**Bench chain breaker and rivet spinner for saw chain**

**Who and why**
- Saw dealers, forestry workshops and rental yards buy chain on reels. They make loops to length and repair broken ones.
- They need one hand-powered bench tool that takes a rivet out and forms the head on a new one.

**Chain it must take**
- Pitches 1/4, .325, 3/8, .404, 7/16 and 1/2 inch; drive links 1.1 to 1.6 mm thick.
- Pushing a rivet out takes up to 5 kN and at least 5.5 mm of travel.
- Spinning a head takes about 2 kN of thrust.

**Use**
- One hand stroke removes a rivet, with no more than 200 N at the hand.
- A 200 N pull at the end of the stroke must not damage the tool or drive the hand into the bench.
- Spinning takes no more than 50 N at the hand.
- The spinner opens at least 15 mm for the chain.
- Fingers have 25 mm of room between moving grips and the bench or frame.
- The punch changes with one small key, the spinner's tooling with none.
- Left-handed users can convert it.

**Size and place**
- Bolts to a bench with M8 or 5/16 inch bolts.
- Bolted footprint within 200 x 120 mm; handles may sweep beyond it.
- Mass up to 5.5 kg, for carrying and parcel post.
- Unheated workshop: damp, oil and sawdust.
- Life: 50 rivets a day for ten years.

**Business**
- 3,000 a year.
- Works cost aim: 80 euros.
- The maker is a small steel fabrication and machining shop with one welder and no foundry. Tooling money covers a few small moulds at most.

## Design

**Two jobs, two load paths**

The breaker needs 5 kN down on a rivet over at least 5.5 mm of travel. The spinner needs 2 kN along a rivet while something turns against its end. Two separate tools would be simpler to lay out, but they need a second base. One of the same 170 x 95 x 10 mm weighs 1.27 kg and would take 4.6 kg to about 5.9 kg, over the limit; a smaller one would still cost plate and bench bolts. So both stations share one base.

The frame could be cast or welded. There is no foundry, so castings would have to be bought in and would still need machining, which works against the 80 euros. I choose laser-cut plate, welded in a jig. The breaker's back is an 8 mm web, and a 6 mm upright carries the spinner. They meet 14 degrees off square, so each braces the other. The spinner's axis is turned 27 degrees on the base, which carries the crank's arm about 48 mm further from the breaker than a straight layout would.

The 5 kN tries to open the frame. The web is narrowest at its foot, 35.8 mm wide and centred 61.9 mm from the punch. Bending gives 5,000 x 61.9 / 1,709 = 181 MPa and direct pull adds 17, so the web alone sees about 199 MPa. In S235 that is a margin of only 1.2, so web and base are S355. The upright, top plate, barrel and bosses are S235.

**Getting 5 kN from one pull**

A screw with the spinner's 1.27 mm pitch would need nearly five turns for 6 mm. The brief asks for one stroke, so it has to be a lever. With the hand 270 mm out, 200 N leaves 10.8 mm of total arm at the punch, friction included. Two ordinary 10 mm pins can't stand that close together. An eccentric can, because one round lies inside the other.

The cam has 28 mm journals and a 14 mm eccentric, 5 mm off centre. The lever swings 104 degrees, from leaning 14 degrees past upright down to level, and the punch moves 5 + 5 x sin 14° = 6.2 mm. With 4 mm of offset it would move 5.0 mm, which is too little. At a friction of 0.15 the worst effective arm is 8.2 mm, so the hand needs 5,000 x 8.2 / 270 = 152 N. The spring and friction in the holder's guide add about 10 N. An offset of 8 mm would need over 200 N.

The eccentric pushes a hardened holder that slides in a 22 mm guide in the barrel. The punch bottoms in the holder, so its M5 set screw only retains it. Its 2.2 mm tip carries 5,000 / 3.8 = 1,316 MPa, which calls for hardened tool steel. A spring under the holder's head gives about 88 N at rest (3.7 N/mm x 23.8 mm), against about 2.5 N of weight.

**When the rivet lets go**

The hand is still pulling when the resistance vanishes. The stroke therefore ends with the lever level and its grip 124 mm over the bench. There the lever comes down on a horn of the stop yoke, a 15 mm plate welded round the barrel's front. A 200 N pull at 303 mm puts up to 200 x 303 / 14 = 4.33 kN on that horn. The lever's middle is 12.4 mm out from the barrel, so even the horn's weaker way sees only 4,330 x 12.4 / 490 = 110 MPa, in S355. The lever is 12.7 mm drawn C45. If all the bending passes through its 11.7 mm groove, it sees 60,600 / 157 = 385 MPa, against a yield of about 500.

The raised lever leans back until its 20 mm tail meets the back of the same horn. A 6 mm pin in the barrel's wall would be simpler, but its hole is estimated to yield from about 40 N of backward push at the grip. With 50 rivets a day a brisk return will sometimes do just that. The horn takes 200 N this way too, at the same 110 MPa. The yoke has a horn on each side, one for either hand.

**Forming a head with little force**

Pressing a 5 mm head flat at a flow stress of 800 MPa would take about 16 kN, or over 200 N at an 81 mm handle. Rolling it needs only the 2 kN. A die with an oblong recess touches the rim at two places, and a crank with a 97 mm throw turns it. A conical cup on a feed screw presses from the other side.

With a plain flange, thrust friction alone would cost 0.15 x 2,000 x 11 / 97 = 34 N of the 50 N at the crank. A needle thrust bearing, 15 x 28 mm, removes nearly all of that.

The feed is 1/2-20 UNF. Its lead angle is about 2 degrees, far below the friction angle, so it holds its setting. It also lets me cut lever and thrust handle from the same half-inch size of rod. The handle's arm is bent 70 degrees instead of square, which leaves about 30 mm for fingers where it passes the cam's hub.

Two grooved wheels carry the chain. Each is clamped in a sloping slot and has an off-centre hub, so slot and wheel together set the rivet's height. Two pairs of dies cover the rivets: one for 1/4 and .325 inch, one for 3/8 inch and over. O-rings hold them by friction. The spare pair plugs into the base.

**What the shop makes and buys**

Plates are laser cut; the top plate's ears are bent and their slots milled afterwards. The backs of the yoke's horns are milled too. Barrel and bosses are turned from weldable bar. Weld heat moves everything, so the bores that matter are finished after welding, with both bosses in one holding. The frame is then powder coated with bores and threads masked.

Cam and holder are case-hardened 16MnCr5. The spindle is 42CrMo4, and punch and dies are O1. Only three pieces justify moulds: wheel, crank grip and cap. Bearing, O-rings, fasteners and the vinyl lever grips are bought in standard sizes. The cost aim decides that, as it does the plate frame.

**Order of assembly**

The frame is welded, bored and coated. Spring and holder drop into the barrel; the holder is pushed down, the cam slides across and the holder's head rises between its shoulders, which keeps the cam in. Cap and punch follow. Next come the spindle with its bearing, the crank with its grip and lock nut, and the die. The thrust handle, wheels, lever, loose anvil and spare dies go on last.

**Check against the brief**

- Chain range: provided for but not yet shown, with six anvil slots, two die pairs and wheel grooves that narrow from 2.6 to 2.2 mm, for links up to 1.6 mm. Fit and forming on every pitch are to be tested, and slots or dies resized to suit.
- Push-out: met by calculation, about 160 N of the allowed 200 N for 5 kN, and 6.2 mm of travel against 5.5 mm. That leaves 0.7 mm for the approach. The welds are to be worked out and tested.
- 200 N at the end of the stroke: met by calculation for either hand. The yoke's horns are estimated at about 110 MPa in S355, to be tested.
- Spinning thrust and 50 N at the crank: to be tested. At a friction of 0.15 the feed thread alone takes 2,000 x 1.24 / 81 = 31 N at the thrust handle's end, but 61 N halfway along. Unless tests show less, that arm must grow.
- Opening: met, 18 mm against 15 mm, from the spinner die to the feed boss, with the thrust die drawn back into the boss and 12 mm of thread still engaged.
- Finger room: met. The least is about 30 mm against 25 mm, at the thrust handle; the crank grip clears the bench by 44 mm.
- Tool changes: met. With the lever down, one 2.5 mm key frees the punch, and the dies pull out by hand.
- Left hand: met by calculation for the breaker. The cam reverses and gives the same stroke, and the yoke's other horn stops the lever at both ends of it. Without that horn the grip could reach the bench, 24 degrees below level. The 20 mm tail clears the chain wheel beside it however the wheel is set, but by only 1 to 2 mm, which the welding jig must keep; a 32 mm one could strike it. The spinner can't be reversed; the buyer has to be asked whether it suits a left hand as it is.
- Bench bolts: met, five 8.5 mm holes.
- Footprint: met, 170 x 95 mm within 200 x 120 mm; the stowed anvil overhangs one edge by 1 mm, and the bosses higher up by about 10 mm.
- Mass: met, about 4.6 kg of 5.5 kg.
- Damp and ten-year life: to be tested. Fatigue of the web's foot weld over up to 182,500 strokes has to be worked out first; a longer foot would relieve it.
- Works cost: not costed. Plate frame, shared rod size and bought parts serve it. Parts, moulds and the one welder's hours for 3,000 a year must be added up before release.

Some weak spots stay open. Each die can wander about 0.2 mm at its tip, so the two may lie 0.4 mm apart, and more with play in the feed thread, until the rivet centres them; if heads come out lopsided, the sockets need a closer fit. The anvil is loose and lined up by hand, and needs a locating stop on the base. The spring lifts the punch, not the lever.

design.py (build123d, millimetres) builds the pieces and their assembly, and ends with product, the parts list, where each made piece names the folder of its shop programs. Its other words: bodies: what moves as one, the first standing still; joins: how the copies of a body hold; joints: a tree, each at 0 in the pose drawn; after: joints that move first; holds_by: the pair that keeps a setting, or hand, or load; loose: taken away before the rest moves; stops: copies that meet at the end of a range; followers: pushed along until they touch; springs: their two ends; order: each copy with the way it comes from, and how far; show: about six seconds of the product at work; stands: false if it is held, hung or bolted down; mounted: what a wall, door or bench holds; comes_out: pulls right out; along: threaded on before the wire is fixed; yearly: how many are made in a year; spec: the ratings, loads, sizes and flows of such a product; turn: leaves its place by turning.

FILE: design.py
"""Bench saw-chain breaker and rivet spinner."""
from math import asin, atan2, cos, degrees, hypot, radians, sin, sqrt, tan

from build123d import *


EDGE, BREAK, ROOT_R, DRAFT = 1, 0.5, 0.7, 0.5
PLAY = 0.06  # off each shaft that runs or slides
M5_PITCH, M5_CORE, M10_PITCH, M10_CORE = 0.8, 4.2, 1.5, 8.5
DRILL_POINT = 140

# Frame: breaker and spinner stand askew on the base, so that the chain hangs clear
BASE_L, BASE_W, BASE_T = 170, 95, 10
BOLT_D, BOLT_FRONT, BOLT_REAR, BOLT_Y = 8.5, 21, -69, 32  # for M8 or 5/16 inch bench bolts
PUNCH_X, DROP_D = 53, 12
SPARE_DIE_AT, SPARE_CUP_AT, SPARE_HOLES = (-52, 4), (-45, 22), (9.1, 6.7)  # the large dies are plugged in behind the upright
BREAKER_SKEW, SPINNER_SKEW, SPINNER_AT = 13, 27, (-32, 12.5)
PLATE_H = 126  # web and upright
WEB_T, WEB_FOOT, WEB_KNEE = 8, 44, 60
UPRIGHT_T, UPRIGHT_Y, UPRIGHT_KNEE = 6, -12.5, 55
UPRIGHT_FOOT, UPRIGHT_HEAD = 60, 107  # its far edge mirrors the near one
TOP_T, TOP_HALF, TOP_FRONT, TOP_REAR = 4, 14.5, -67, 41
WING_Y, NOTCH_Y, NOTCH_R = 31, -7, 4
EAR_IN, EAR_OUT, BEND_R = 23, 40, 4
EAR_LOBE, EAR_KNEE, EAR_DROP, EAR_R = 49, 17, 27, 5
TRACK_W, TRACK_L, TRACK_LEAN = 5.5, 11.5, 45  # at this slot's top, the wheel turns up until its rim is 1.6 over the dies' axis
CHANNEL_W, CHANNEL_DEPTH, CHANNEL_PAST = 8.3, 1.5, 1.5  # behind the slot; it keeps the bolt's head from turning
RELIEF_W = 4  # bend relief beside each ear

# Breaker
BARREL_D, BARREL_L, BARREL_Z, NOSE_D, NOSE_L = 45, 103, 54, 30, 10.5
BORE_D, GUIDE_D, GUIDE_L = 30, 22, 24  # the step between the bores is the spring's seat
CAM_BORE, CAM_H, CAM_L = 28, 78, 65
HUB_Z, HUB_END_D, HUB_FLAT = 45, 19, 9.5
ECC, ECC_D, ECC_L = 5, 14, 30  # square to the lever, so that the stroke ends with the lever level
ROD_D = 12.7  # lever and thrust handle
LEVER_L, LEVER_Y, LEVER_HOLE = 323, 30, 12.8
LEVER_TAIL, LEVER_LEAN = 20, 14  # raised, the lever leans back with its tail against the yoke; a longer tail could strike the left hand's chain wheel
YOKE_W, YOKE_T, YOKE_FRONT, YOKE_R = 72, 15, 28, 8  # welded round the barrel's front, with a horn for either hand
YOKE_NEAR = 14  # the horns' faces begin this far along the lever, clear of the cam's hub
KEY_D, KEY_W = 11.7, 5  # the set screw enters this groove, and so sets the tail's length
COVER_T, COVER_END, COVER_R, LEVER_COVER_L = 1.2, 4, 7, 180
COVER_BORE = 12.3  # both sleeves hold by 3% of stretch
HOLDER_L, HEAD_D, HEAD_L, SOCKET_D, SOCKET_L = 77, 29.6, 8, 8, 18
SET_D, SET_L, SET_Z, SET_MOUTH = 5, 6, 5, 6.5  # ISO 4026 M5, for a 2.5 mm key
TIP_D, TIP_ROOT_D, TIP_L = 2.2, 3.2, 6.5
PUNCH_L, TAPER_L, NECK_D, NECK_W = 30.5, 3.5, 7, 6  # the shank and its groove for the set screw
SPRING_D, SPRING_WIRE, SPRING_COILS, SPRING_FREE = 28.5, 2.5, 6, 64
CAP_D, CAP_RIM, CAP_H, CAP_WALL, CAP_HOLE = 38, 1.5, 4.5, 2, 5.5
PLUG_D, PLUG_L, PLUG_WALL, BEAD_D, BEAD_W = 29.8, 3.6, 1.2, 30.7, 0.2
CATCH_D, CATCH_DOWN, CATCH_W = 31.2, 2, 1.5  # the cap's bead snaps into this groove
ANVIL_L, ANVIL_W, ANVIL_H, SLOT_DEPTH, SLOT_PITCH = 62, 15, 20, 7.5, 18  # the punch stops 0.5 over its face
SLOTS_TOP, SLOTS_UNDER = (5.92, 6.48, 7.54), (8.28, 8.76, 9.88)  # for 1/4, .325, 3/8 and .404, 7/16, 1/2 inch saw chain
ANVIL_AT = (-29, 41)  # loose: put by between the far bench bolts, and laid under the punch for use

# Spinner: Y runs along its axis, from the crank to the thrust handle
BOSS_D, OIL_D, OIL_SINK, FEED_MOUTH = 30, 3.5, 8.5, 15
CRANK_BOSS_Y, CRANK_BOSS_L, FEED_BOSS_Y, FEED_BOSS_L = -69.5, 31, 4.5, 39
RACE_D, RACE_T, CAGE_T = 28, 1, 2  # AXK 1528 between two AS 1528
FLANGE_D, FLANGE_T = 29, 5  # flange and bearing are a little under the boss's size, to turn clear of the top plate
JOURNAL_BORE, END_PLAY = 15, 0.3
TAP_L, TAP_DRILL_L, VENT_D, CRANK_IN, CRANK_THREAD = 15, 18, 4, 12, 20
CRANK_D, CRANK_R, CRANK_NECK, THROW, CRANK_PIN = 10, 15, 49, 97, 78
NUT_AF, NUT_T = 17, 6  # DIN 936 M10
DIE_AF, DIE_L, DIE_CONE = 9, 30, 3.5
DIE_TAIL_D, DIE_TAIL_L = 8.9, 6
HEX_AF, HEX_L, HEX_MOUTH, PILOT_D, PILOT_L = 9.1, 8.5, 11, 9, 14  # the die's socket; the pilot guides its tail
RING_BORE, RING_CORD, RING_GROOVE, RING_Z = 6.5, 1.5, 2, 2.5  # an O-ring keeps the die in
CUP_CONE, CUP_HEAD = 6, 14  # behind its cone, the thrust die has a collar to pull it out by
SHANK_D, SHANK_L, NOSE_BORE, NOSE_DEPTH = 6.5, 10, 6.6, 12  # the thrust die is plugged into the handle's nose
SHANK_RING, SHANK_CORD, SHANK_GROOVE = 5, 1, 1.4  # its O-ring
AIR_D, AIR_Z = 2.5, 24.5  # vents the socket
SMALL, LARGE = 0, 1  # the two pairs of dies: for the rivets of 1/4 and .325 inch chain, and of 3/8 inch and over
DIE_TIP_D, CUP_RIM_D, CUP_D = (7, 9.6), (7.5, 9), (5.56, 7.14)
FORM_W, FORM_L, FORM_BALL = (3.97, 5.56), (5.56, 8.73), (6, 8)  # the spinner die's recess
FEED_PITCH, FEED_THREAD, FEED_NOSE_D, FEED_NOSE_L = 1.27, 67, 11, 27  # 1/2-20 UNF
FEED_L, HANDLE_L, HANDLE_R, HANDLE_BARE = 96, 86, 13, 76
HANDLE_BEND = 70  # the arm leans back, which leaves the fingers 30 of room as it passes the cam's hub
GRIP_L, GRIP_D, GRIP_MOUTH_D, GRIP_WALL = 73, 27.5, 24, 2
GRIP_WAIST_D, GRIP_WAIST_Z, GRIP_SHOULDER = 20, 13, 32
GRIP_BORE, GRIP_HUB_L, GRIP_FLOOR, GRIP_RECESS = 10.2, 59, 24, 5  # cored inside
CLIP_D, CLIP_T, CLIP_H, GRIP_PLAY = 18.4, 0.3, 1.8, 0.4  # push-on ring
COLLAR_D, COLLAR_T, COLLAR_LUG, COLLAR_IN = 15, 1.2, 9, 1  # a grooveless circlip in the grip's mouth keeps it off the bend
WHEEL_D, WHEEL_T, GROOVE_W, POCKET_D, POCKET_DEPTH = 36, 7, 2.6, 20, 2.3
WHEEL_HUB_D, WHEEL_HUB_H, WHEEL_ECC, RIB_T = 8.5, 2.5, 8.5, 1.2
GROOVE_D, WHEEL_BORE = 25, 5.3
STUD_D, STUD_X, STUD_DROP = 5, 42, 18
STUD_L, STUD_HEAD_AF, STUD_HEAD_T = 20, 8, 3.5  # ISO 4017 M5, with its head behind the ear
WASHER_D, WASHER_T, WING_NUT_T = 10, 1, 4

LEVER_UP, CRANK_DOWN, HANDLE_TURN, DIE_GAP = 40, 28.5, -134.5, 1
SET_TURN, NUT_TURN, WHEEL_TURN, WING_TURN = -66, 25, 45, -44

# Worked out
CAM_D, HOLDER_D, PUNCH_D, JOURNAL_D = (bore - PLAY for bore in (CAM_BORE, GUIDE_D, SOCKET_D, JOURNAL_BORE))
TOP_Z = BASE_T + PLATE_H + TOP_T
AXIS_Z = TOP_Z + BOSS_D / 2
CAM_Z = BARREL_Z + CAM_H
ECC_Z = (BARREL_D - ECC_L) / 2
LEVER_Z = BARREL_D / 2 + LEVER_Y
LIFT = -ECC * cos(radians(LEVER_UP))
HOLDER_Z = CAM_Z + LIFT - ECC_D / 2 - HOLDER_L
SPRING_Z = BARREL_Z + GUIDE_L
SPRING_L = HOLDER_Z + HOLDER_L - HEAD_L - SPRING_Z
NECK_Z = PUNCH_L - SOCKET_L + SET_Z
BEARING_Y, BEARING_T = CRANK_BOSS_Y + CRANK_BOSS_L, 2 * RACE_T + CAGE_T
SPINDLE_Y, FLANGE_Z = CRANK_BOSS_Y - END_PLAY, END_PLAY + CRANK_BOSS_L + BEARING_T
SPINDLE_L = FLANGE_Z + FLANGE_T
DIE_Y = SPINDLE_Y + SPINDLE_L - PILOT_L
DIE_CORNER = DIE_AF / 2 / cos(radians(30))
FORM_DEPTH = [(ball - sqrt(ball**2 - w**2)) / 2 for ball, w in zip(FORM_BALL, FORM_W)]
CUP_DEPTH = [d / 2 / tan(radians(DRILL_POINT / 2)) for d in CUP_D]
CUP_Y, CUP_L = DIE_Y + DIE_L + DIE_GAP, CUP_HEAD + SHANK_L
FEED_LEAD = (ROD_D - FEED_NOSE_D) / 2
GRIP_SEAT = COLLAR_IN + COLLAR_T + GRIP_PLAY
EAR_Y = -BEND_R - TOP_T
BETWEEN = radians(SPINNER_SKEW - BREAKER_SKEW)
PUNCH_OFF = (PUNCH_X - SPINNER_AT[0]) * cos(radians(SPINNER_SKEW)) + SPINNER_AT[1] * sin(radians(SPINNER_SKEW))
WEB_L = (PUNCH_OFF - UPRIGHT_T / 2) / cos(BETWEEN) - WEB_T / 2 * tan(BETWEEN)  # from the punch to the upright
SLOT_X = [(i - 1 / 4) * SLOT_PITCH for i in (-1, 0, 1)]
BOLTS = [(BOLT_FRONT, y) for y in (-BOLT_Y, BOLT_Y)] + [(BOLT_REAR, y) for y in (-BOLT_Y, 0, BOLT_Y)]
UP, DOWN = (Align.CENTER, Align.CENTER, Align.MIN), (Align.CENTER, Align.CENTER, Align.MAX)


def rims(part, z):
    """The circular edges at height z, smallest first."""
    return part.edges().filter_by(GeomType.CIRCLE).filter_by_position(Axis.Z, z - 0.01, z + 0.01).sort_by(SortBy.RADIUS)


def corners(sketch, *points):
    return [sketch.vertices().sort_by_distance(p)[0] for p in points]


def on_track(along):
    """A place on the middle line of the ear's slot."""
    return STUD_X - along * sin(radians(TRACK_LEAN)), along * cos(radians(TRACK_LEAN)) - STUD_DROP


def handle_line(start, arm):
    """The corners of the thrust handle's middle line."""
    return (0, start), (0, FEED_L), (arm * sin(radians(HANDLE_BEND)), FEED_L + arm * cos(radians(HANDLE_BEND)))


def make_base():
    with BuildPart() as base:
        with BuildSketch():
            RectangleRounded(BASE_L, BASE_W, EDGE)
            with Locations(*BOLTS):
                Circle(BOLT_D / 2, mode=Mode.SUBTRACT)
            with Locations((PUNCH_X, 0)):
                Circle(DROP_D / 2, mode=Mode.SUBTRACT)
        extrude(amount=BASE_T)
        for place, d in zip((SPARE_DIE_AT, SPARE_CUP_AT), SPARE_HOLES):
            with Locations((*place, BASE_T)):
                CounterSinkHole(d / 2, d / 2 + BREAK, BASE_T, 90)
    return base.part


def make_web():
    with BuildPart() as web:
        with BuildSketch():
            Polygon((-WEB_L, 0), (-WEB_FOOT, 0), (-BARREL_D / 2, WEB_KNEE), (-BARREL_D / 2, PLATE_H), (-WEB_L, PLATE_H), align=None)
        extrude(amount=WEB_T)
    return web.part


def make_upright():
    with BuildPart() as upright:
        with BuildSketch():
            Polygon((0, 0), (UPRIGHT_FOOT / 2, 0), (UPRIGHT_FOOT / 2, UPRIGHT_KNEE), (UPRIGHT_HEAD / 2, PLATE_H), (0, PLATE_H), align=None)
            mirror(about=Plane.YZ)
        extrude(amount=UPRIGHT_T)
    return upright.part


def ear_outline():
    lobe = (EAR_IN, -EAR_DROP), (EAR_LOBE, -EAR_DROP), (EAR_LOBE, -EAR_KNEE)
    with BuildSketch() as ear:
        Polygon(*lobe, (EAR_OUT, EAR_Y), (EAR_IN, EAR_Y), align=None)
        fillet(corners(ear, *lobe), EAR_R)
    return ear.sketch


def make_top_plate():
    ear = ear_outline()
    slit = EAR_IN - RELIEF_W
    with BuildPart() as plate:
        with BuildSketch() as deck:
            Polygon((0, TOP_FRONT), (TOP_HALF, TOP_FRONT), (TOP_HALF, NOTCH_Y), (slit, NOTCH_Y), (slit, 0), (EAR_OUT, 0),
                    (TOP_HALF, WING_Y), (TOP_HALF, TOP_REAR), (0, TOP_REAR), align=None)
            fillet(corners(deck, (TOP_HALF, NOTCH_Y)), NOTCH_R)
            with Locations((slit + RELIEF_W / 2, 0)):
                SlotCenterToCenter(2 * BREAK, RELIEF_W, rotation=90, mode=Mode.SUBTRACT)
        extrude(amount=-TOP_T)
        with BuildSketch(Plane.XZ):  # the ear's bend
            with Locations((EAR_IN, -TOP_T)):
                Rectangle(EAR_OUT - EAR_IN, TOP_T, align=Align.MIN)
        revolve(axis=Axis((0, 0, EAR_Y), (1, 0, 0)), revolution_arc=90)
        with BuildSketch(Plane.XZ.offset(BEND_R)):
            add(ear)
        extrude(amount=TOP_T)
        with BuildSketch(Plane.XZ):
            SlotArc(Edge.make_line(on_track(0), on_track(TRACK_L)), TRACK_W)
        extrude(amount=BEND_R + TOP_T, mode=Mode.SUBTRACT)
        with BuildSketch(Plane.XZ):
            SlotArc(Edge.make_line(on_track(-CHANNEL_PAST), on_track(TRACK_L + CHANNEL_PAST)), CHANNEL_W)
        extrude(amount=BEND_R + CHANNEL_DEPTH, mode=Mode.SUBTRACT)
        mirror(about=Plane.YZ)
    return plate.part


def make_barrel():
    with BuildPart() as barrel:
        with BuildSketch(Plane.XZ):
            Polygon((GUIDE_D / 2, 0), (NOSE_D / 2, 0), (BARREL_D / 2, NOSE_L), (BARREL_D / 2, BARREL_L),
                    (BORE_D / 2, BARREL_L), (BORE_D / 2, GUIDE_L), (GUIDE_D / 2, GUIDE_L), align=None)
        revolve(axis=Axis.Z)
        chamfer(rims(barrel, BARREL_L)[0], BREAK)
        fillet(rims(barrel, BARREL_L)[-1], EDGE)
        with Locations((0, 0, BARREL_L - CATCH_DOWN)):
            Cylinder(CATCH_D / 2, CATCH_W, align=DOWN, mode=Mode.SUBTRACT)
        with BuildSketch(Plane.XZ):
            with Locations((0, CAM_H)):
                Circle(CAM_BORE / 2)
        extrude(amount=BARREL_D, both=True, mode=Mode.SUBTRACT)
    return barrel.part


def make_stop_yoke():
    """From the cam's axis: the level lever lies on a horn's top, and the raised lever's tail against its back."""
    half, lean = ROD_D / 2, radians(LEVER_LEAN)
    low = -half - YOKE_T
    back = [(along * sin(lean) + half * cos(lean), half * sin(lean) - along * cos(lean))
            for along in (YOKE_NEAR, (half * sin(lean) - low) / cos(lean))]
    with BuildPart() as yoke:
        with BuildSketch(Plane.XZ.offset(-YOKE_W / 2)):
            Polygon((YOKE_NEAR, -half), *back, (YOKE_FRONT, low), (YOKE_FRONT, -half), align=None)
        extrude(amount=YOKE_W)
        fillet(yoke.edges().filter_by(Axis.Z), YOKE_R)
        Cylinder(BARREL_D / 2, BARREL_L, mode=Mode.SUBTRACT)
    return yoke.part


def make_cam():
    """For the left hand it goes into the barrel from the near side, and takes the lever from the hole's other end."""
    with BuildPart() as cam:
        Cylinder(CAM_D / 2, ECC_Z, align=UP)
        chamfer(rims(cam, 0), BREAK)
        with Locations((0, ECC, ECC_Z)):  # the holder's head stands between the shoulders, and keeps the cam in
            Cylinder(ECC_D / 2, ECC_L, align=UP)
        with BuildSketch(Plane.XZ):
            Polygon((0, ECC_Z + ECC_L), (CAM_D / 2, ECC_Z + ECC_L), (CAM_D / 2, HUB_Z), (HUB_END_D / 2, CAM_L), (0, CAM_L), align=None)
        revolve(axis=Axis.Z)
        fillet([rims(cam, z)[0] for z in (ECC_Z, ECC_Z + ECC_L)], BREAK)
        with BuildSketch(Plane.XZ):  # the flat where the lever enters
            with Locations((HUB_FLAT, HUB_Z)):
                RectangleRounded(CAM_D, CAM_L, BREAK, align=Align.MIN)
        extrude(amount=CAM_D, both=True, mode=Mode.SUBTRACT)
        with Locations(Location((0, 0, LEVER_Z), (0, 90, 0))):
            Hole(LEVER_HOLE / 2)
        with Locations((0, 0, CAM_L)):
            Cylinder(SET_D / 2, CAM_L - LEVER_Z, align=DOWN, mode=Mode.SUBTRACT)
    return cam.part


def make_lever():
    with BuildPart() as lever:
        Cylinder(ROD_D / 2, LEVER_L, align=UP)
        chamfer(lever.edges().filter_by(GeomType.CIRCLE), EDGE)
        with BuildSketch(Plane.XY.offset(LEVER_TAIL)):
            Circle(ROD_D)
            Circle(KEY_D / 2, mode=Mode.SUBTRACT)
        extrude(amount=KEY_W / 2, both=True, mode=Mode.SUBTRACT)
    return lever.part


def make_lever_sleeve():
    end = LEVER_L + COVER_END
    with BuildPart() as sleeve:
        with Locations((0, 0, end)):
            Cylinder(ROD_D / 2 + COVER_T, LEVER_COVER_L, align=DOWN)
        fillet(rims(sleeve, end), COVER_R)
        Cylinder(COVER_BORE / 2, LEVER_L, align=UP, mode=Mode.SUBTRACT)
    return sleeve.part


def make_holder():
    with BuildPart() as holder:
        Cylinder(HOLDER_D / 2, HOLDER_L, align=UP)
        with Locations((0, 0, HOLDER_L)):
            Cylinder(HEAD_D / 2, HEAD_L, align=DOWN)
        chamfer(rims(holder, 0) + rims(holder, HOLDER_L), BREAK)
        fillet(rims(holder, HOLDER_L - HEAD_L)[0], ROOT_R)
        Cylinder(SOCKET_D / 2, SOCKET_L, align=UP, mode=Mode.SUBTRACT)
        with Locations(Location((HOLDER_D / 2, 0, SET_Z), (0, 90, 0))):
            CounterSinkHole(SET_D / 2, SET_MOUTH / 2, HOLDER_D / 2, 90)
    return holder.part


def make_punch():
    low, high, r = NECK_Z - NECK_W / 2, NECK_Z + NECK_W / 2, PUNCH_D / 2
    with BuildPart() as punch:
        with BuildSketch(Plane.XZ):
            Polygon((0, 0), (TIP_D / 2, 0), (TIP_ROOT_D / 2, TIP_L), (r, TIP_L + TAPER_L), (r, low), (NECK_D / 2, low),
                    (NECK_D / 2, high), (r, high), (r, PUNCH_L), (0, PUNCH_L), align=None)
        revolve(axis=Axis.Z)
        chamfer(rims(punch, PUNCH_L), BREAK)
    return punch.part


def make_cap():
    plug, bore, bead = PLUG_D / 2, PLUG_D / 2 - PLUG_WALL, BEAD_D / 2
    crest = -CATCH_DOWN - (bead - plug)  # the bead is ramped both ways, so that the cap pries off
    with BuildPart() as cap:
        with BuildSketch(Plane.XZ) as section:
            with BuildLine():
                TangentArc((0, CAP_H), (CAP_D / 2, CAP_RIM), tangent=(1, 0))
                Polyline((CAP_D / 2, CAP_RIM), (CAP_D / 2, 0), (plug, 0), (plug, -CATCH_DOWN), (bead, crest),
                         (bead, crest - BEAD_W), (plug - 0.1, -PLUG_L), (bore + 0.1, -PLUG_L), (bore, CAP_RIM - BREAK))
                TangentArc((0, CAP_H - CAP_WALL), (bore, CAP_RIM - BREAK), tangent=(1, 0))
                Line((0, CAP_H - CAP_WALL), (0, CAP_H))
            make_face()
            fillet(corners(section, (CAP_D / 2, CAP_RIM), (bore, CAP_RIM - BREAK)), EDGE)
        revolve(axis=Axis.Z)
        with Locations((0, 0, CAP_H)):
            CounterSinkHole(OIL_D / 2, CAP_HOLE / 2, CAP_H, 60)
    return cap.part


def make_anvil():
    with BuildPart() as anvil:
        Box(ANVIL_L, ANVIL_W, ANVIL_H, align=UP)
        with BuildSketch(Plane.XZ):  # staggered, so that solid steel lies under each slot
            for x, top, under in zip(SLOT_X, SLOTS_TOP, SLOTS_UNDER):
                with Locations((x, ANVIL_H)):
                    RectangleRounded(top, 2 * SLOT_DEPTH, BREAK)
                with Locations((-x, 0)):
                    RectangleRounded(under, 2 * SLOT_DEPTH, BREAK)
        extrude(amount=ANVIL_W, both=True, mode=Mode.SUBTRACT)
    return anvil.part


def make_crank_boss():
    with BuildPart() as boss:
        Cylinder(BOSS_D / 2, CRANK_BOSS_L, align=UP)
        fillet(boss.edges().filter_by(GeomType.CIRCLE), EDGE)
        Hole(JOURNAL_BORE / 2)
        with Locations(Location((0, -BOSS_D / 2, CRANK_BOSS_L / 2), (90, 0, 0))):
            CounterSinkHole(OIL_D / 2, OIL_SINK / 2, BOSS_D / 2, 90)
    return boss.part


def make_feed_boss():
    with BuildPart() as boss:
        Cylinder(BOSS_D / 2, FEED_BOSS_L, align=UP)
        fillet(boss.edges().filter_by(GeomType.CIRCLE), EDGE)
        with Locations(Rot(X=180)):
            CounterSinkHole(ROD_D / 2, FEED_MOUTH / 2, FEED_BOSS_L, 90)  # 1/2-20 UNF
    return boss.part


def make_spindle():
    with BuildPart() as spindle:
        Cylinder(JOURNAL_D / 2, SPINDLE_L, align=UP)
        with Locations((0, 0, FLANGE_Z)):
            Cylinder(FLANGE_D / 2, FLANGE_T, align=UP)
        chamfer(rims(spindle, 0) + rims(spindle, SPINDLE_L), BREAK)
        Cylinder(CRANK_D / 2, TAP_L, align=UP, mode=Mode.SUBTRACT)  # M10
        Cylinder(M10_CORE / 2, TAP_DRILL_L, align=UP, mode=Mode.SUBTRACT)
        with Locations((0, 0, SPINDLE_L)):
            CounterSinkHole(PILOT_D / 2, HEX_MOUTH / 2, PILOT_L, 90)  # leads the O-ring in
        Hole(VENT_D / 2)
        with BuildSketch(Plane.XY.offset(SPINDLE_L)):
            RegularPolygon(HEX_AF / 2, 6, major_radius=False)
        extrude(amount=-HEX_L, mode=Mode.SUBTRACT)
    return spindle.part

def make_die(size=SMALL):
    low, high, r = RING_Z - RING_GROOVE / 2, RING_Z + RING_GROOVE / 2, DIE_TAIL_D / 2
    with BuildPart() as die:
        with BuildSketch():
            RegularPolygon(DIE_AF / 2, 6, major_radius=False)
        extrude(amount=DIE_L)
        with BuildSketch(Plane.XZ):
            Polygon((0, 0), (r - BREAK, 0), (r, BREAK), (r, low), (RING_BORE / 2, low), (RING_BORE / 2, high), (r, high), (r, DIE_TAIL_L),
                    (DIE_CORNER + BREAK, DIE_TAIL_L + EDGE), (DIE_CORNER + BREAK, DIE_L - DIE_CONE - EDGE),
                    (DIE_TIP_D[size] / 2, DIE_L), (0, DIE_L), align=None)
        revolve(axis=Axis.Z, mode=Mode.INTERSECT)
        centre = DIE_L + FORM_BALL[size] / 2 - FORM_DEPTH[size]
        with BuildSketch(Plane.XY.offset(centre)):  # the oblong recess rolls the rivet's rim outward
            SlotCenterToCenter(FORM_L[size] - FORM_W[size], FORM_BALL[size])
            split(bisect_by=Plane.XZ)
        revolve(axis=Axis((0, 0, centre), (1, 0, 0)), mode=Mode.SUBTRACT)
    return die.part


def make_thrust_die(size=SMALL):
    low, high, r = CUP_L - RING_Z - SHANK_GROOVE / 2, CUP_L - RING_Z + SHANK_GROOVE / 2, SHANK_D / 2
    with BuildPart() as die:
        with BuildSketch(Plane.XZ) as section:  # the conical cup centres the rivet's finished head
            Polygon((0, CUP_DEPTH[size]), (CUP_D[size] / 2, 0), (CUP_RIM_D[size] / 2, 0), (FEED_NOSE_D / 2, CUP_CONE), (FEED_NOSE_D / 2, CUP_HEAD),
                    (r, CUP_HEAD), (r, low), (SHANK_RING / 2, low), (SHANK_RING / 2, high), (r, high), (r, CUP_L), (0, CUP_L), align=None)
            fillet(corners(section, (r, CUP_HEAD)), BREAK)
            chamfer(corners(section, (FEED_NOSE_D / 2, CUP_HEAD)), EDGE)  # a nick for a fingernail
        revolve(axis=Axis.Z)
        chamfer(rims(die, CUP_L), BREAK)
    return die.part


def make_crank():
    with BuildPart() as crank:
        with BuildLine(Plane.XZ):
            FilletPolyline((0, 0), (0, CRANK_NECK), (THROW, CRANK_NECK), (THROW, CRANK_NECK + CRANK_PIN), radius=CRANK_R)
        with BuildSketch():
            Circle(CRANK_D / 2)  # M10 at this end
        sweep()
        chamfer(rims(crank, 0) + rims(crank, CRANK_NECK + CRANK_PIN), BREAK)
    return crank.part


def make_grip():
    bore, hub, mouth, rim = GRIP_BORE / 2, GRIP_BORE / 2 + GRIP_WALL, GRIP_MOUTH_D / 2, GRIP_D / 2
    hollow = (rim - GRIP_WALL - BREAK, GRIP_SHOULDER + GRIP_WALL), (hub + GRIP_WALL, GRIP_FLOOR), (hub + BREAK, GRIP_FLOOR)
    recess = (hub + 0.2, GRIP_RECESS), (mouth - GRIP_WALL - 1.2, GRIP_RECESS)
    with BuildPart() as grip:
        with BuildSketch(Plane.XZ) as section:
            with BuildLine():
                ThreePointArc((mouth, 0), (GRIP_WAIST_D / 2, GRIP_WAIST_Z), (rim, GRIP_SHOULDER))
                Polyline((rim, GRIP_SHOULDER), (rim, GRIP_L), (rim - GRIP_WALL, GRIP_L), *hollow, (hub, GRIP_HUB_L),
                         (bore + (GRIP_HUB_L - GRIP_SEAT) * tan(radians(DRAFT)), GRIP_HUB_L), (bore, GRIP_SEAT), (hub, GRIP_SEAT), *recess,
                         (mouth - GRIP_WALL, 0), (mouth, 0))
            make_face()
            fillet(corners(section, (rim, GRIP_L), (mouth, 0), *hollow, *recess), ROOT_R)
        revolve(axis=Axis.Z)
    return grip.part


def make_thrust_handle():
    with BuildPart() as handle:
        with BuildLine(Plane.XZ):
            FilletPolyline(*handle_line(FEED_NOSE_L + FEED_LEAD, HANDLE_L), radius=HANDLE_R)
        with BuildSketch(Plane.XY.offset(FEED_NOSE_L + FEED_LEAD)):
            Circle(ROD_D / 2)  # 1/2-20 UNF up to FEED_THREAD
        sweep()
        chamfer(handle.faces().sort_by(Axis.X)[-1].edges(), EDGE)
        with BuildSketch(Plane.XZ):  # the nose passes through the boss's thread
            Polygon((0, CUP_HEAD), (FEED_NOSE_D / 2, CUP_HEAD), (FEED_NOSE_D / 2, FEED_NOSE_L), (ROD_D / 2, FEED_NOSE_L + FEED_LEAD),
                    (0, FEED_NOSE_L + FEED_LEAD), align=None)
        revolve(axis=Axis.Z)
        with Locations(Location((0, 0, CUP_HEAD), (180, 0, 0))):
            CounterSinkHole(NOSE_BORE / 2, NOSE_BORE / 2 + BREAK, NOSE_DEPTH, 90)
        with Locations(Location((0, 0, AIR_Z), (0, -90, 0))):
            Cylinder(AIR_D / 2, FEED_NOSE_D, align=UP, mode=Mode.SUBTRACT)
    return handle.part


def make_handle_sleeve():  # as pushed round the rod's bend
    with BuildPart() as sleeve:
        with BuildLine(Plane.XZ):
            FilletPolyline(*handle_line(HANDLE_BARE, HANDLE_L + COVER_END), radius=HANDLE_R)
        with BuildSketch(Plane.XY.offset(HANDLE_BARE)):
            Circle(ROD_D / 2 + COVER_T)
        sweep()
        fillet(sleeve.faces().sort_by(Axis.X)[-1].edges(), COVER_R)
        with BuildLine(Plane.XZ):
            FilletPolyline(*handle_line(HANDLE_BARE, HANDLE_L), radius=HANDLE_R)
        with BuildSketch(Plane.XY.offset(HANDLE_BARE)):
            Circle(COVER_BORE / 2)
        sweep(mode=Mode.SUBTRACT)
    return sleeve.part


def make_wheel():
    """Its hub is off centre: turning the wheel on its bolt trims the chain's height."""
    with BuildPart() as wheel:
        with BuildSketch(Plane.XZ) as section:
            Polygon((0, 0), (GROOVE_D / 2, 0), (GROOVE_D / 2, GROOVE_W / 2 - 0.2), (WHEEL_D / 2, GROOVE_W / 2),
                    (WHEEL_D / 2, WHEEL_T / 2), (0, WHEEL_T / 2), align=None)
            fillet(corners(section, (WHEEL_D / 2, WHEEL_T / 2), (GROOVE_D / 2, GROOVE_W / 2)), BREAK)
        revolve(axis=Axis.Z)
        with BuildSketch(Plane.XY.offset(WHEEL_T / 2)) as pockets:
            Circle(POCKET_D / 2)
            with PolarLocations(0, 2, 45, 180):  # a cross of ribs
                Rectangle(WHEEL_D, RIB_T, mode=Mode.SUBTRACT)
            with Locations((WHEEL_ECC, 0)):
                Circle(WHEEL_HUB_D / 2, mode=Mode.SUBTRACT)
            fillet(pockets.vertices(), ROOT_R)
        extrude(amount=-POCKET_DEPTH, mode=Mode.SUBTRACT)
        fillet(wheel.edges(Select.LAST).group_by(Axis.Z)[0], BREAK)
        mirror(about=Plane.XY)
        with Locations((WHEEL_ECC, 0, WHEEL_T / 2)):
            Cylinder(WHEEL_HUB_D / 2, WHEEL_HUB_H, align=UP)
            Hole(WHEEL_BORE / 2)
    return wheel.part


# Springs and standard parts
def make_ring(outside, bore, height):
    with BuildPart() as ring:
        Cylinder(outside / 2, height, align=UP)
        Hole(bore / 2)
    return ring.part


def make_spring():
    return make_ring(SPRING_D, SPRING_D - 2 * SPRING_WIRE, SPRING_L)


def make_set_screw():
    with BuildPart() as screw:
        Cylinder(SET_D / 2, SET_L, align=DOWN)
        chamfer(rims(screw, -SET_L), 0.6)
        with BuildSketch():
            RegularPolygon(2.5 / 2, 6, major_radius=False)
        extrude(amount=-2.3, mode=Mode.SUBTRACT)
    return screw.part


def make_bolt():
    with BuildPart() as bolt:
        with BuildSketch():
            RegularPolygon(STUD_HEAD_AF / 2, 6, major_radius=False)
        extrude(amount=STUD_HEAD_T)
        Cylinder(STUD_D / 2, STUD_L, align=DOWN)
        chamfer(rims(bolt, -STUD_L), BREAK)
    return bolt.part


def make_wing_nut():
    with BuildPart() as nut:
        Cone(5, 4, WING_NUT_T, align=UP)
        with BuildSketch(Plane.XZ):
            Polygon((3, 1), (4.5, 1), (9, 4.9), (5, 9), (3, WING_NUT_T), align=None)
            with Locations((7.5, 7.5)):
                Circle(3)
            mirror(about=Plane.YZ)
        extrude(amount=1, both=True)
        Hole(STUD_D / 2)
    return nut.part


def make_nut(d, flats, height):
    with BuildPart() as nut:
        Cylinder(0.59 * flats, height, align=UP)
        chamfer(nut.edges().filter_by(GeomType.CIRCLE), 0.07 * flats)
        with BuildSketch():
            RegularPolygon(flats / 2, 6, major_radius=False)
        extrude(amount=height, mode=Mode.INTERSECT)
        Hole(d / 2)
    return nut.part


def make_o_ring(bore, cord):
    with BuildPart() as ring:
        Torus((bore + cord) / 2, cord / 2)
    return ring.part


def make_clip():
    with BuildPart() as clip:
        with BuildSketch(Plane.XZ):
            Polygon((CLIP_D / 2, 0), (CLIP_D / 2, CLIP_T), (7, CLIP_T), (CRANK_D / 2, CLIP_H), (CRANK_D / 2, CLIP_H - CLIP_T), (7, 0), align=None)
        revolve(axis=Axis.Z)
    return clip.part


def make_circlip():
    with BuildPart() as clip:
        with BuildSketch():
            Circle(COLLAR_D / 2)
            Rectangle(COLLAR_LUG, CRANK_D / 2, align=(Align.MIN, Align.CENTER))
            Circle(COLLAR_LUG, mode=Mode.INTERSECT)
            Circle(CRANK_D / 2, mode=Mode.SUBTRACT)
            Rectangle(COLLAR_D, EDGE, align=(Align.MIN, Align.CENTER), mode=Mode.SUBTRACT)
        extrude(amount=COLLAR_T)
    return clip.part


# Places
BREAKER = Pos(PUNCH_X, 0) * Rot(Z=-BREAKER_SKEW)
SPINNER = Pos(*SPINNER_AT) * Rot(Z=-SPINNER_SKEW)
CAM = BREAKER * Pos(0, -BARREL_D / 2, CAM_Z) * Rot(X=-90) * Rot(Z=-LEVER_UP)
LEVER = CAM * Pos(-LEVER_TAIL, 0, LEVER_Z) * Rot(Y=90)
HOLDER = Pos(PUNCH_X, 0, HOLDER_Z) * Rot(Z=SET_TURN)


def on_axis(y, turn=0):
    return SPINNER * Pos(0, y, AXIS_Z) * Rot(X=-90) * Rot(Z=turn)


def on_stud(side, out, turn=0):
    return SPINNER * Pos(side * STUD_X, EAR_Y - out, TOP_Z - STUD_DROP) * Rot(X=90) * Rot(Z=-turn)


CRANK = on_axis(SPINDLE_Y + CRANK_IN, CRANK_DOWN) * Rot(X=180)
GRIP = CRANK * Pos(THROW, 0, CRANK_NECK + CRANK_R - COLLAR_IN)
HANDLE = on_axis(CUP_Y, HANDLE_TURN)
SPARE_DIE = Pos(*SPARE_DIE_AT, BASE_T - DIE_TAIL_L - BREAK)
SPARE_CUP = Pos(*SPARE_CUP_AT, BASE_T + CUP_HEAD) * Rot(X=180)
HEAD_OUT, HUB_OUT = CHANNEL_DEPTH - TOP_T, WHEEL_T + WHEEL_HUB_H
SIDES = (1, -1)  # the second wheel, behind the upright

if __name__ == "__main__":
    race, set_screw, bolt = make_ring(RACE_D, JOURNAL_BORE, RACE_T), make_set_screw(), make_bolt()
    o_ring, shank_ring = make_o_ring(RING_BORE, RING_CORD), make_o_ring(SHANK_RING, SHANK_CORD)
    wheel, washer, wing_nut = make_wheel(), make_ring(WASHER_D, WHEEL_BORE, WASHER_T), make_wing_nut()
    assembly = Compound(children=[
        Pos() * make_base(),  # Base-1
        BREAKER * Pos(0, WEB_T / 2, BASE_T) * Rot(X=90) * make_web(),  # Web-1
        SPINNER * Pos(-UPRIGHT_T / 2, UPRIGHT_Y, BASE_T) * Rot(Z=90) * Rot(X=90) * make_upright(),  # Upright-1
        SPINNER * Pos(Z=TOP_Z) * make_top_plate(),  # Top plate-1
        BREAKER * Pos(Z=BARREL_Z) * make_barrel(),  # Barrel-1
        BREAKER * Pos(Z=CAM_Z) * make_stop_yoke(),  # Stop yoke-1
        on_axis(CRANK_BOSS_Y) * make_crank_boss(),  # Crank boss-1
        on_axis(FEED_BOSS_Y) * make_feed_boss(),  # Feed boss-1
        Pos(PUNCH_X, 0, SPRING_Z) * make_spring(),  # Return spring-1
        HOLDER * make_holder(),  # Punch holder-1
        HOLDER * Pos(Z=SOCKET_L - PUNCH_L) * make_punch(),  # Punch-1
        HOLDER * Pos(NECK_D / 2 + SET_L, 0, SET_Z) * Rot(Y=90) * set_screw,  # Set screw-1
        CAM * make_cam(),  # Cam-1
        LEVER * make_lever(),  # Lever-1
        LEVER * make_lever_sleeve(),  # Lever sleeve-1
        CAM * Pos(Z=LEVER_Z + KEY_D / 2 + SET_L) * set_screw,  # Set screw-2
        Pos(PUNCH_X, 0, BARREL_Z + BARREL_L) * make_cap(),  # Cap-1
        Pos(*ANVIL_AT, BASE_T) * make_anvil(),  # Anvil-1
        *[on_axis(BEARING_Y + y) * race for y in (0, RACE_T + CAGE_T)],  # Thrust washer
        on_axis(BEARING_Y + RACE_T) * make_ring(RACE_D - BREAK, JOURNAL_BORE, CAGE_T),  # Thrust bearing-1
        on_axis(SPINDLE_Y) * make_spindle(),  # Spindle-1
        on_axis(DIE_Y) * make_die(),  # Spinner die-1
        SPARE_DIE * make_die(LARGE),  # Large spinner die-1
        *[place * Pos(Z=RING_Z) * o_ring for place in (on_axis(DIE_Y), SPARE_DIE)],  # O-ring
        CRANK * make_crank(),  # Crank-1
        on_axis(SPINDLE_Y - NUT_T, NUT_TURN) * make_nut(CRANK_D, NUT_AF, NUT_T),  # Lock nut-1
        GRIP * Pos(Z=COLLAR_IN) * make_circlip(),  # Circlip-1
        GRIP * make_grip(),  # Crank grip-1
        GRIP * Pos(Z=GRIP_HUB_L + GRIP_PLAY) * make_clip(),  # Push-on ring-1
        HANDLE * make_thrust_handle(),  # Thrust handle-1
        HANDLE * make_handle_sleeve(),  # Handle sleeve-1
        HANDLE * make_thrust_die(),  # Thrust die-1
        SPARE_CUP * make_thrust_die(LARGE),  # Large thrust die-1
        *[place * Pos(Z=CUP_L - RING_Z) * shank_ring for place in (HANDLE, SPARE_CUP)],  # Small O-ring
        *[on_stud(side, HEAD_OUT, 90 - side * TRACK_LEAN) * Rot(X=180) * bolt for side in SIDES],  # Wheel bolt
        *[on_stud(side, WHEEL_T / 2, side * WHEEL_TURN - 90) * Pos(X=-WHEEL_ECC) * wheel for side in SIDES],  # Guide wheel
        *[on_stud(side, HUB_OUT) * washer for side in SIDES],  # Washer
        *[on_stud(side, HUB_OUT + WASHER_T, WING_TURN) * wing_nut for side in SIDES],  # Wing nut
    ])


def at(place):
    return list(place.position)


def way(place, axis=(0, 0, 1)):
    return list((place * Pos(*axis)).position - place.position)


def made(folder, material, finish, **more):
    return {"folder": folder, "material": material, "finish": finish, **more}


def thread(male, d, pitch, start, end):
    return {"male": male, "d": d, "pitch": pitch, "from": list(start), "to": list(end)}


def put(copies, direction, travel, **more):
    return {"put": copies.split(", "), "from": list(direction), "travel": travel, **more}


MILD, STRONG = "mild steel S235", "structural steel S355"
BLUE, BLACK, ZINC, PLASTIC = "#008dc8 paint", "blackened steel", "zinc steel", "#1e1c1e plastic"
ABOVE, BELOW, FRONT, REAR = (0, 0, 1), (0, 0, -1), way(CRANK), way(HANDLE)
LEVER_REST, LEVER_END = LEVER_UP - 90 - LEVER_LEAN, LEVER_UP  # raised, with its tail against the yoke; level, lying on the yoke
FEED_OFF, FEED_SHUT = (FEED_BOSS_Y + FEED_BOSS_L - CUP_Y - FEED_NOSE_L) / FEED_PITCH * -360, DIE_GAP / FEED_PITCH * 360
SLOT_AT = ANVIL_AT[0] + SLOT_X[1]  # lifted and carried through a quarter turn, the anvil has this slot under the punch
ANVIL_SWING = [(SLOT_AT + PUNCH_X - ANVIL_AT[1]) / 2, (SLOT_AT - PUNCH_X + ANVIL_AT[1]) / 2, BASE_T]
NUT_OFF = (HEAD_OUT + STUD_L - HUB_OUT - WASHER_T) / M5_PITCH * 360
SWING, SWING_AT = 55, on_stud(1, HEAD_OUT - 2, -90 - TRACK_LEAN) * Pos(X=-STUD_D)  # the near bolt goes into its slot aslant, past the web
WHEEL_UP, TRACK_ENDS = WHEEL_TURN - 180, [(STUD_D - TRACK_W) / 2, TRACK_L + (TRACK_W - STUD_D) / 2]

product = {
    "name": "Bench saw-chain breaker and rivet spinner",
    "yearly": 3000,
    "pieces": {
        "Base": made("base", STRONG, BLUE),
        "Web": made("web", STRONG, BLUE),
        "Upright": made("upright", MILD, BLUE),
        "Top plate": made("top_plate", MILD, BLUE),
        "Barrel": made("barrel", MILD, BLUE),
        "Stop yoke": made("stop_yoke", STRONG, BLUE),
        "Crank boss": made("crank_boss", MILD, BLUE),
        "Feed boss": made("feed_boss", MILD, BLUE, threads=[thread(False, ROD_D, FEED_PITCH, (0, 0, 0), (0, 0, FEED_BOSS_L))]),
        "Return spring": made("spring", "spring steel", BLACK),
        "Punch holder": made("holder", "case-hardening steel 16MnCr5", ZINC),
        "Punch": made("punch", "tool steel O1", BLACK),
        "Cam": made("cam", "case-hardening steel 16MnCr5", ZINC),
        "Lever": made("lever", "steel C45", ZINC),  # cold-drawn rod, like crank and thrust handle
        "Cap": made("cap", "LDPE", PLASTIC),
        "Anvil": made("anvil", "alloy steel 42CrMo4", BLACK),
        "Spindle": made("spindle", "alloy steel 42CrMo4", BLACK, threads=[thread(False, CRANK_D, M10_PITCH, (0, 0, 0), (0, 0, TAP_L))]),
        "Spinner die": made("die", "tool steel O1", BLACK),
        "Large spinner die": made("large_die", "tool steel O1", BLACK),
        "Thrust die": made("thrust_die", "tool steel O1", BLACK),
        "Large thrust die": made("large_thrust_die", "tool steel O1", BLACK),
        "Crank": made("crank", STRONG, ZINC, threads=[thread(True, CRANK_D, M10_PITCH, (0, 0, 0), (0, 0, CRANK_THREAD))]),
        "Crank grip": made("grip", "PP", PLASTIC),
        "Thrust handle": made("thrust_handle", MILD, BLACK, threads=[
            thread(True, ROD_D, FEED_PITCH, (0, 0, FEED_NOSE_L), (0, 0, FEED_THREAD))]),
        "Guide wheel": made("wheel", "PA6", PLASTIC),
        "Set screw": {"bought": f"ISO4026 M{SET_D}x{SET_L}", "finish": BLACK},
        "Lever sleeve": {"bought": "dipped vinyl push-on grip for 1/2 inch rod, 7 inch long", "material": "TPE", "finish": "black rubber"},
        "Handle sleeve": {"bought": "dipped vinyl push-on grip for 1/2 inch rod, 4 1/4 inch long", "material": "TPE", "finish": "black rubber"},
        "Thrust washer": {"bought": "hardened thrust washer AS 1528", "material": "bearing steel 100Cr6", "finish": "steel"},
        "Thrust bearing": {"bought": "needle roller thrust cage AXK 1528", "material": "bearing steel 100Cr6", "finish": BLACK},
        "O-ring": {"bought": f"ORING {RING_BORE}x{RING_CORD}", "material": "rubber NBR"},
        "Small O-ring": {"bought": f"ORING {SHANK_RING}x{SHANK_CORD}", "material": "rubber NBR"},
        "Lock nut": {"bought": "thin nut DIN 936 M10", "material": "steel", "finish": ZINC,
                     "threads": [thread(False, CRANK_D, M10_PITCH, (0, 0, 0), (0, 0, NUT_T))]},
        "Push-on ring": {"bought": "push-on retaining clip for a 10 mm shaft", "material": "spring steel", "finish": ZINC},
        "Circlip": {"bought": "grooveless circlip for a 10 mm shaft", "material": "spring steel", "finish": BLACK},

        "Wheel bolt": {"bought": f"ISO4017 M{STUD_D}x{STUD_L}", "finish": ZINC},
        "Washer": {"bought": "ISO7089 M5", "finish": ZINC},
        "Wing nut": {"bought": "wing nut M5, light form", "material": "steel", "finish": ZINC,
                     "threads": [thread(False, STUD_D, M5_PITCH, (0, 0, 0), (0, 0, WING_NUT_T))]},
    },
    "bodies": {
        "frame": ["Base-1"],
        "lever": ["Cam-1", "Lever-1", "Lever sleeve-1", "Set screw-2"],
        "ram": ["Punch holder-1", "Punch-1", "Set screw-1"],
        "crank": ["Spindle-1", "Spinner die-1", "O-ring-1", "Crank-1", "Lock nut-1", "Circlip-1", "Push-on ring-1", "Thrust washer-2"],
        "grip": ["Crank grip-1"],
        "anvil": ["Anvil-1"],
        "feed screw": ["Thrust handle-1", "Handle sleeve-1", "Thrust die-1", "Small O-ring-1"],
        **{f"stud {n}": [f"Wheel bolt-{n}", f"Washer-{n}"] for n in (1, 2)},
        **{f"wheel {n}": [f"Guide wheel-{n}"] for n in (1, 2)},
        **{f"wing nut {n}": [f"Wing nut-{n}"] for n in (1, 2)},
    },

    "joins": [
        # MIG fillet welds, made in a jig with both bosses on one mandrel; their beads are left out of the solids
        ["Upright-1", "Base-1", "weld"], ["Web-1", "Base-1", "weld"], ["Web-1", "Upright-1", "weld"], ["Barrel-1", "Web-1", "weld"],
        ["Top plate-1", "Upright-1", "weld"], ["Top plate-1", "Web-1", "weld"], ["Stop yoke-1", "Barrel-1", "weld"],
        ["Crank boss-1", "Top plate-1", "weld"], ["Feed boss-1", "Top plate-1", "weld"],
        ["Cap-1", "Barrel-1", "snap"],
        ["O-ring-1", "Spindle-1", "press"], ["Small O-ring-1", "Thrust handle-1", "press"], ["Push-on ring-1", "Crank-1", "press"],
        ["O-ring-2", "Base-1", "press"], ["Small O-ring-2", "Base-1", "press"],
        ["Lever sleeve-1", "Lever-1", "press"], ["Handle sleeve-1", "Thrust handle-1", "press"], ["Circlip-1", "Crank-1", "press"],
    ],
    "joints": [
        {"name": "lever", "type": "hinge", "on": "frame", "moves": "lever", "at": at(CAM * Pos(Z=BARREL_D / 2)), "axis": way(CAM),
         "range": [LEVER_REST, LEVER_END], "holds_by": "hand"},
        {"name": "punch", "type": "slide", "on": "frame", "moves": "ram", "at": at(HOLDER), "axis": ABOVE, "range": [-ECC - LIFT, ECC - LIFT]},
        # the anvil has no pivot or guide: the hand lifts it and lays it under the punch
        {"name": "anvil", "type": "turn-slide", "on": "frame", "moves": "anvil", "at": ANVIL_SWING, "axis": ABOVE, "loose": True,
         "range": {"slide": [0, 1], "turn": [-90, 0]}, "after": {"anvil.slide": 1}},
        # the crank has no catch, and swings down when it is let go
        {"name": "crank", "type": "hinge", "on": "frame", "moves": "crank", "at": at(on_axis(CRANK_BOSS_Y)), "axis": REAR, "holds_by": "hand"},
        {"name": "grip", "type": "hinge", "on": "crank", "moves": "grip", "at": at(GRIP), "axis": REAR},
        {"name": "feed", "type": "screw", "on": "frame", "moves": "feed screw", "at": at(on_axis(FEED_BOSS_Y)), "axis": FRONT,
         "pitch": FEED_PITCH, "range": [FEED_OFF, FEED_SHUT], "comes_out": True},
        *[{"name": f"height {n}", "type": "slide", "on": "frame", "moves": f"stud {n}", "at": at(on_stud(side, 0)),
           "axis": way(SPINNER * Rot(Y=-side * TRACK_LEAN)), "range": TRACK_ENDS, "after": {f"clamp {n}": 180, f"wheel {n}": side * WHEEL_UP},
           "holds_by": [f"Wheel bolt-{n}", "Top plate-1"]} for n, side in enumerate(SIDES, 1)],
        *[{"name": f"clamp {n}", "type": "screw", "on": f"stud {n}", "moves": f"wing nut {n}", "at": at(on_stud(side, HUB_OUT)), "axis": FRONT,
           "pitch": M5_PITCH, "range": [0, NUT_OFF], "comes_out": True} for n, side in enumerate(SIDES, 1)],
        *[{"name": f"wheel {n}", "type": "hinge", "on": f"stud {n}", "moves": f"wheel {n}", "at": at(on_stud(side, 0)), "axis": FRONT,
           "after": {f"clamp {n}": 180}, "holds_by": [f"Washer-{n}", f"Guide wheel-{n}"]} for n, side in enumerate(SIDES, 1)],
    ],
    "stops": [{"joint": "lever", "at": LEVER_REST, "between": ["Lever-1", "Stop yoke-1"]},
              {"joint": "lever", "at": LEVER_END, "between": ["Lever-1", "Stop yoke-1"]},
              {"joint": "feed", "at": FEED_SHUT, "between": ["Thrust die-1", "Spinner die-1"]},
              *[{"joint": f"height {n}", "at": end, "between": [f"Wheel bolt-{n}", "Top plate-1"]} for n in (1, 2) for end in TRACK_ENDS]],
    "followers": [{"joint": "punch", "between": ["Punch holder-1", "Cam-1"], "toward": 1}],
    "springs": [{"copy": "Return spring-1", "from": ["frame", [PUNCH_X, 0, SPRING_Z]], "to": ["ram", [PUNCH_X, 0, SPRING_Z + SPRING_L]]}],
    "order": [
        {"put": ["Base-1"]}, put("Upright-1", ABOVE, 20), put("Web-1", ABOVE, 140), put("Barrel-1", ABOVE, 100), put("Stop yoke-1", way(BREAKER, (1, 0, 0)), 50),
        put("Top plate-1", ABOVE, 40), put("Crank boss-1, Feed boss-1", ABOVE, 20),
        put("Return spring-1", ABOVE, 90), put("Punch holder-1", ABOVE, 120),
        put("Cam-1", way(CAM), 50, aside={"Punch holder-1": [0, 0, (ECC_D - CAM_BORE) / 2 - LIFT - BREAK]}),
        put("Cap-1", ABOVE, 15), put("Punch-1", BELOW, 20), put("Set screw-1", way(HOLDER, (1, 0, 0)), 15),
        {"group": "spindle", "steps": [{"put": ["Spindle-1"]}, put("Thrust washer-2", FRONT, 40), put("Thrust bearing-1", FRONT, 40),
                                       put("Thrust washer-1", FRONT, 40)]},
        {"put": ["@spindle"], "path": [[32 * v for v in REAR], [0, 0, 40]]},
        {"group": "crank", "steps": [{"put": ["Crank-1"]}, put("Circlip-1", FRONT, 70), put("Crank grip-1", FRONT, 70),
                                     put("Push-on ring-1", FRONT, 20), put("Lock nut-1", REAR, 20)]},
        put("@crank", FRONT, 20),
        {"group": "die", "steps": [{"put": ["Spinner die-1"]}, put("O-ring-1", FRONT, 10)]},
        {"put": ["@die"], "path": [[16 * v for v in REAR], [0, 0, 30]]},
        {"group": "thrust die", "steps": [{"put": ["Thrust die-1"]}, put("Small O-ring-1", REAR, 10)]},
        {"group": "handle", "steps": [{"put": ["Thrust handle-1"]}, {"put": ["Handle sleeve-1"], "along": "Thrust handle-1"},
                                      put("@thrust die", FRONT, 15)]},
        put("@handle", REAR, 65),
        put("Wheel bolt-1", way(SWING_AT * Rot(Y=SWING), BELOW), 18, turn={"at": at(SWING_AT), "axis": way(SWING_AT, (0, 1, 0)), "angle": SWING}),
        put("Wheel bolt-2", REAR, 25),
        put("Guide wheel-1, Guide wheel-2", FRONT, 20), put("Washer-1, Washer-2", FRONT, 12), put("Wing nut-1, Wing nut-2", FRONT, 12),
        {"group": "lever", "steps": [{"put": ["Lever-1"]}, put("Lever sleeve-1", way(LEVER), LEVER_COVER_L)]},
        put("@lever", way(LEVER), 50), put("Set screw-2", way(CAM), 12), put("Anvil-1", (0, 1, 0), 30),
        {"group": "spare spinner die", "steps": [{"put": ["Large spinner die-1"]}, put("O-ring-2", BELOW, 10)]},
        {"group": "spare thrust die", "steps": [{"put": ["Large thrust die-1"]}, put("Small O-ring-2", BELOW, 10)]},
        put("@spare thrust die", ABOVE, 15), put("@spare spinner die", ABOVE, 15),
    ],
    "show": [
        {"move": {"lever": LEVER_REST, "anvil.slide": 1, "clamp 1": 180, "clamp 2": 180}, "seconds": 0.6},
        {"move": {"anvil.turn": -90, "wheel 1": WHEEL_UP, "wheel 2": -WHEEL_UP}, "seconds": 1},
        {"move": {"anvil.slide": 0, "height 1": TRACK_L, "height 2": TRACK_L}, "seconds": 0.4},
        {"move": {"lever": LEVER_UP, "clamp 1": 0, "clamp 2": 0}, "seconds": 1.2},
        {"move": {"lever": LEVER_REST, "feed": -720}, "seconds": 1},
        {"move": {"crank": 1080, "grip": -1080, "feed": 0}, "seconds": 2.2, "steady": True},
    ],
    "stands": False,
    "mounted": ["Base-1"],
    "spec": {
        "grams": 4600,
        "work": [{"drive": "lever", "by": "arm", "out": "punch", "travel": 6, "newtons": 5000}],
        "loads": [{"joint": "lever", "newtons": 200}, {"joint": "crank", "newtons": 50},
                  {"on": "Punch-1", "newtons": 5000, "way": ABOVE, "at": at(HOLDER * Pos(Z=SOCKET_L - PUNCH_L))},
                  {"on": "Spinner die-1", "newtons": 2000, "way": FRONT, "at": at(on_axis(DIE_Y + DIE_L))},
                  {"on": "Thrust die-1", "newtons": 2000, "way": REAR, "at": at(HANDLE)}],
    },
}
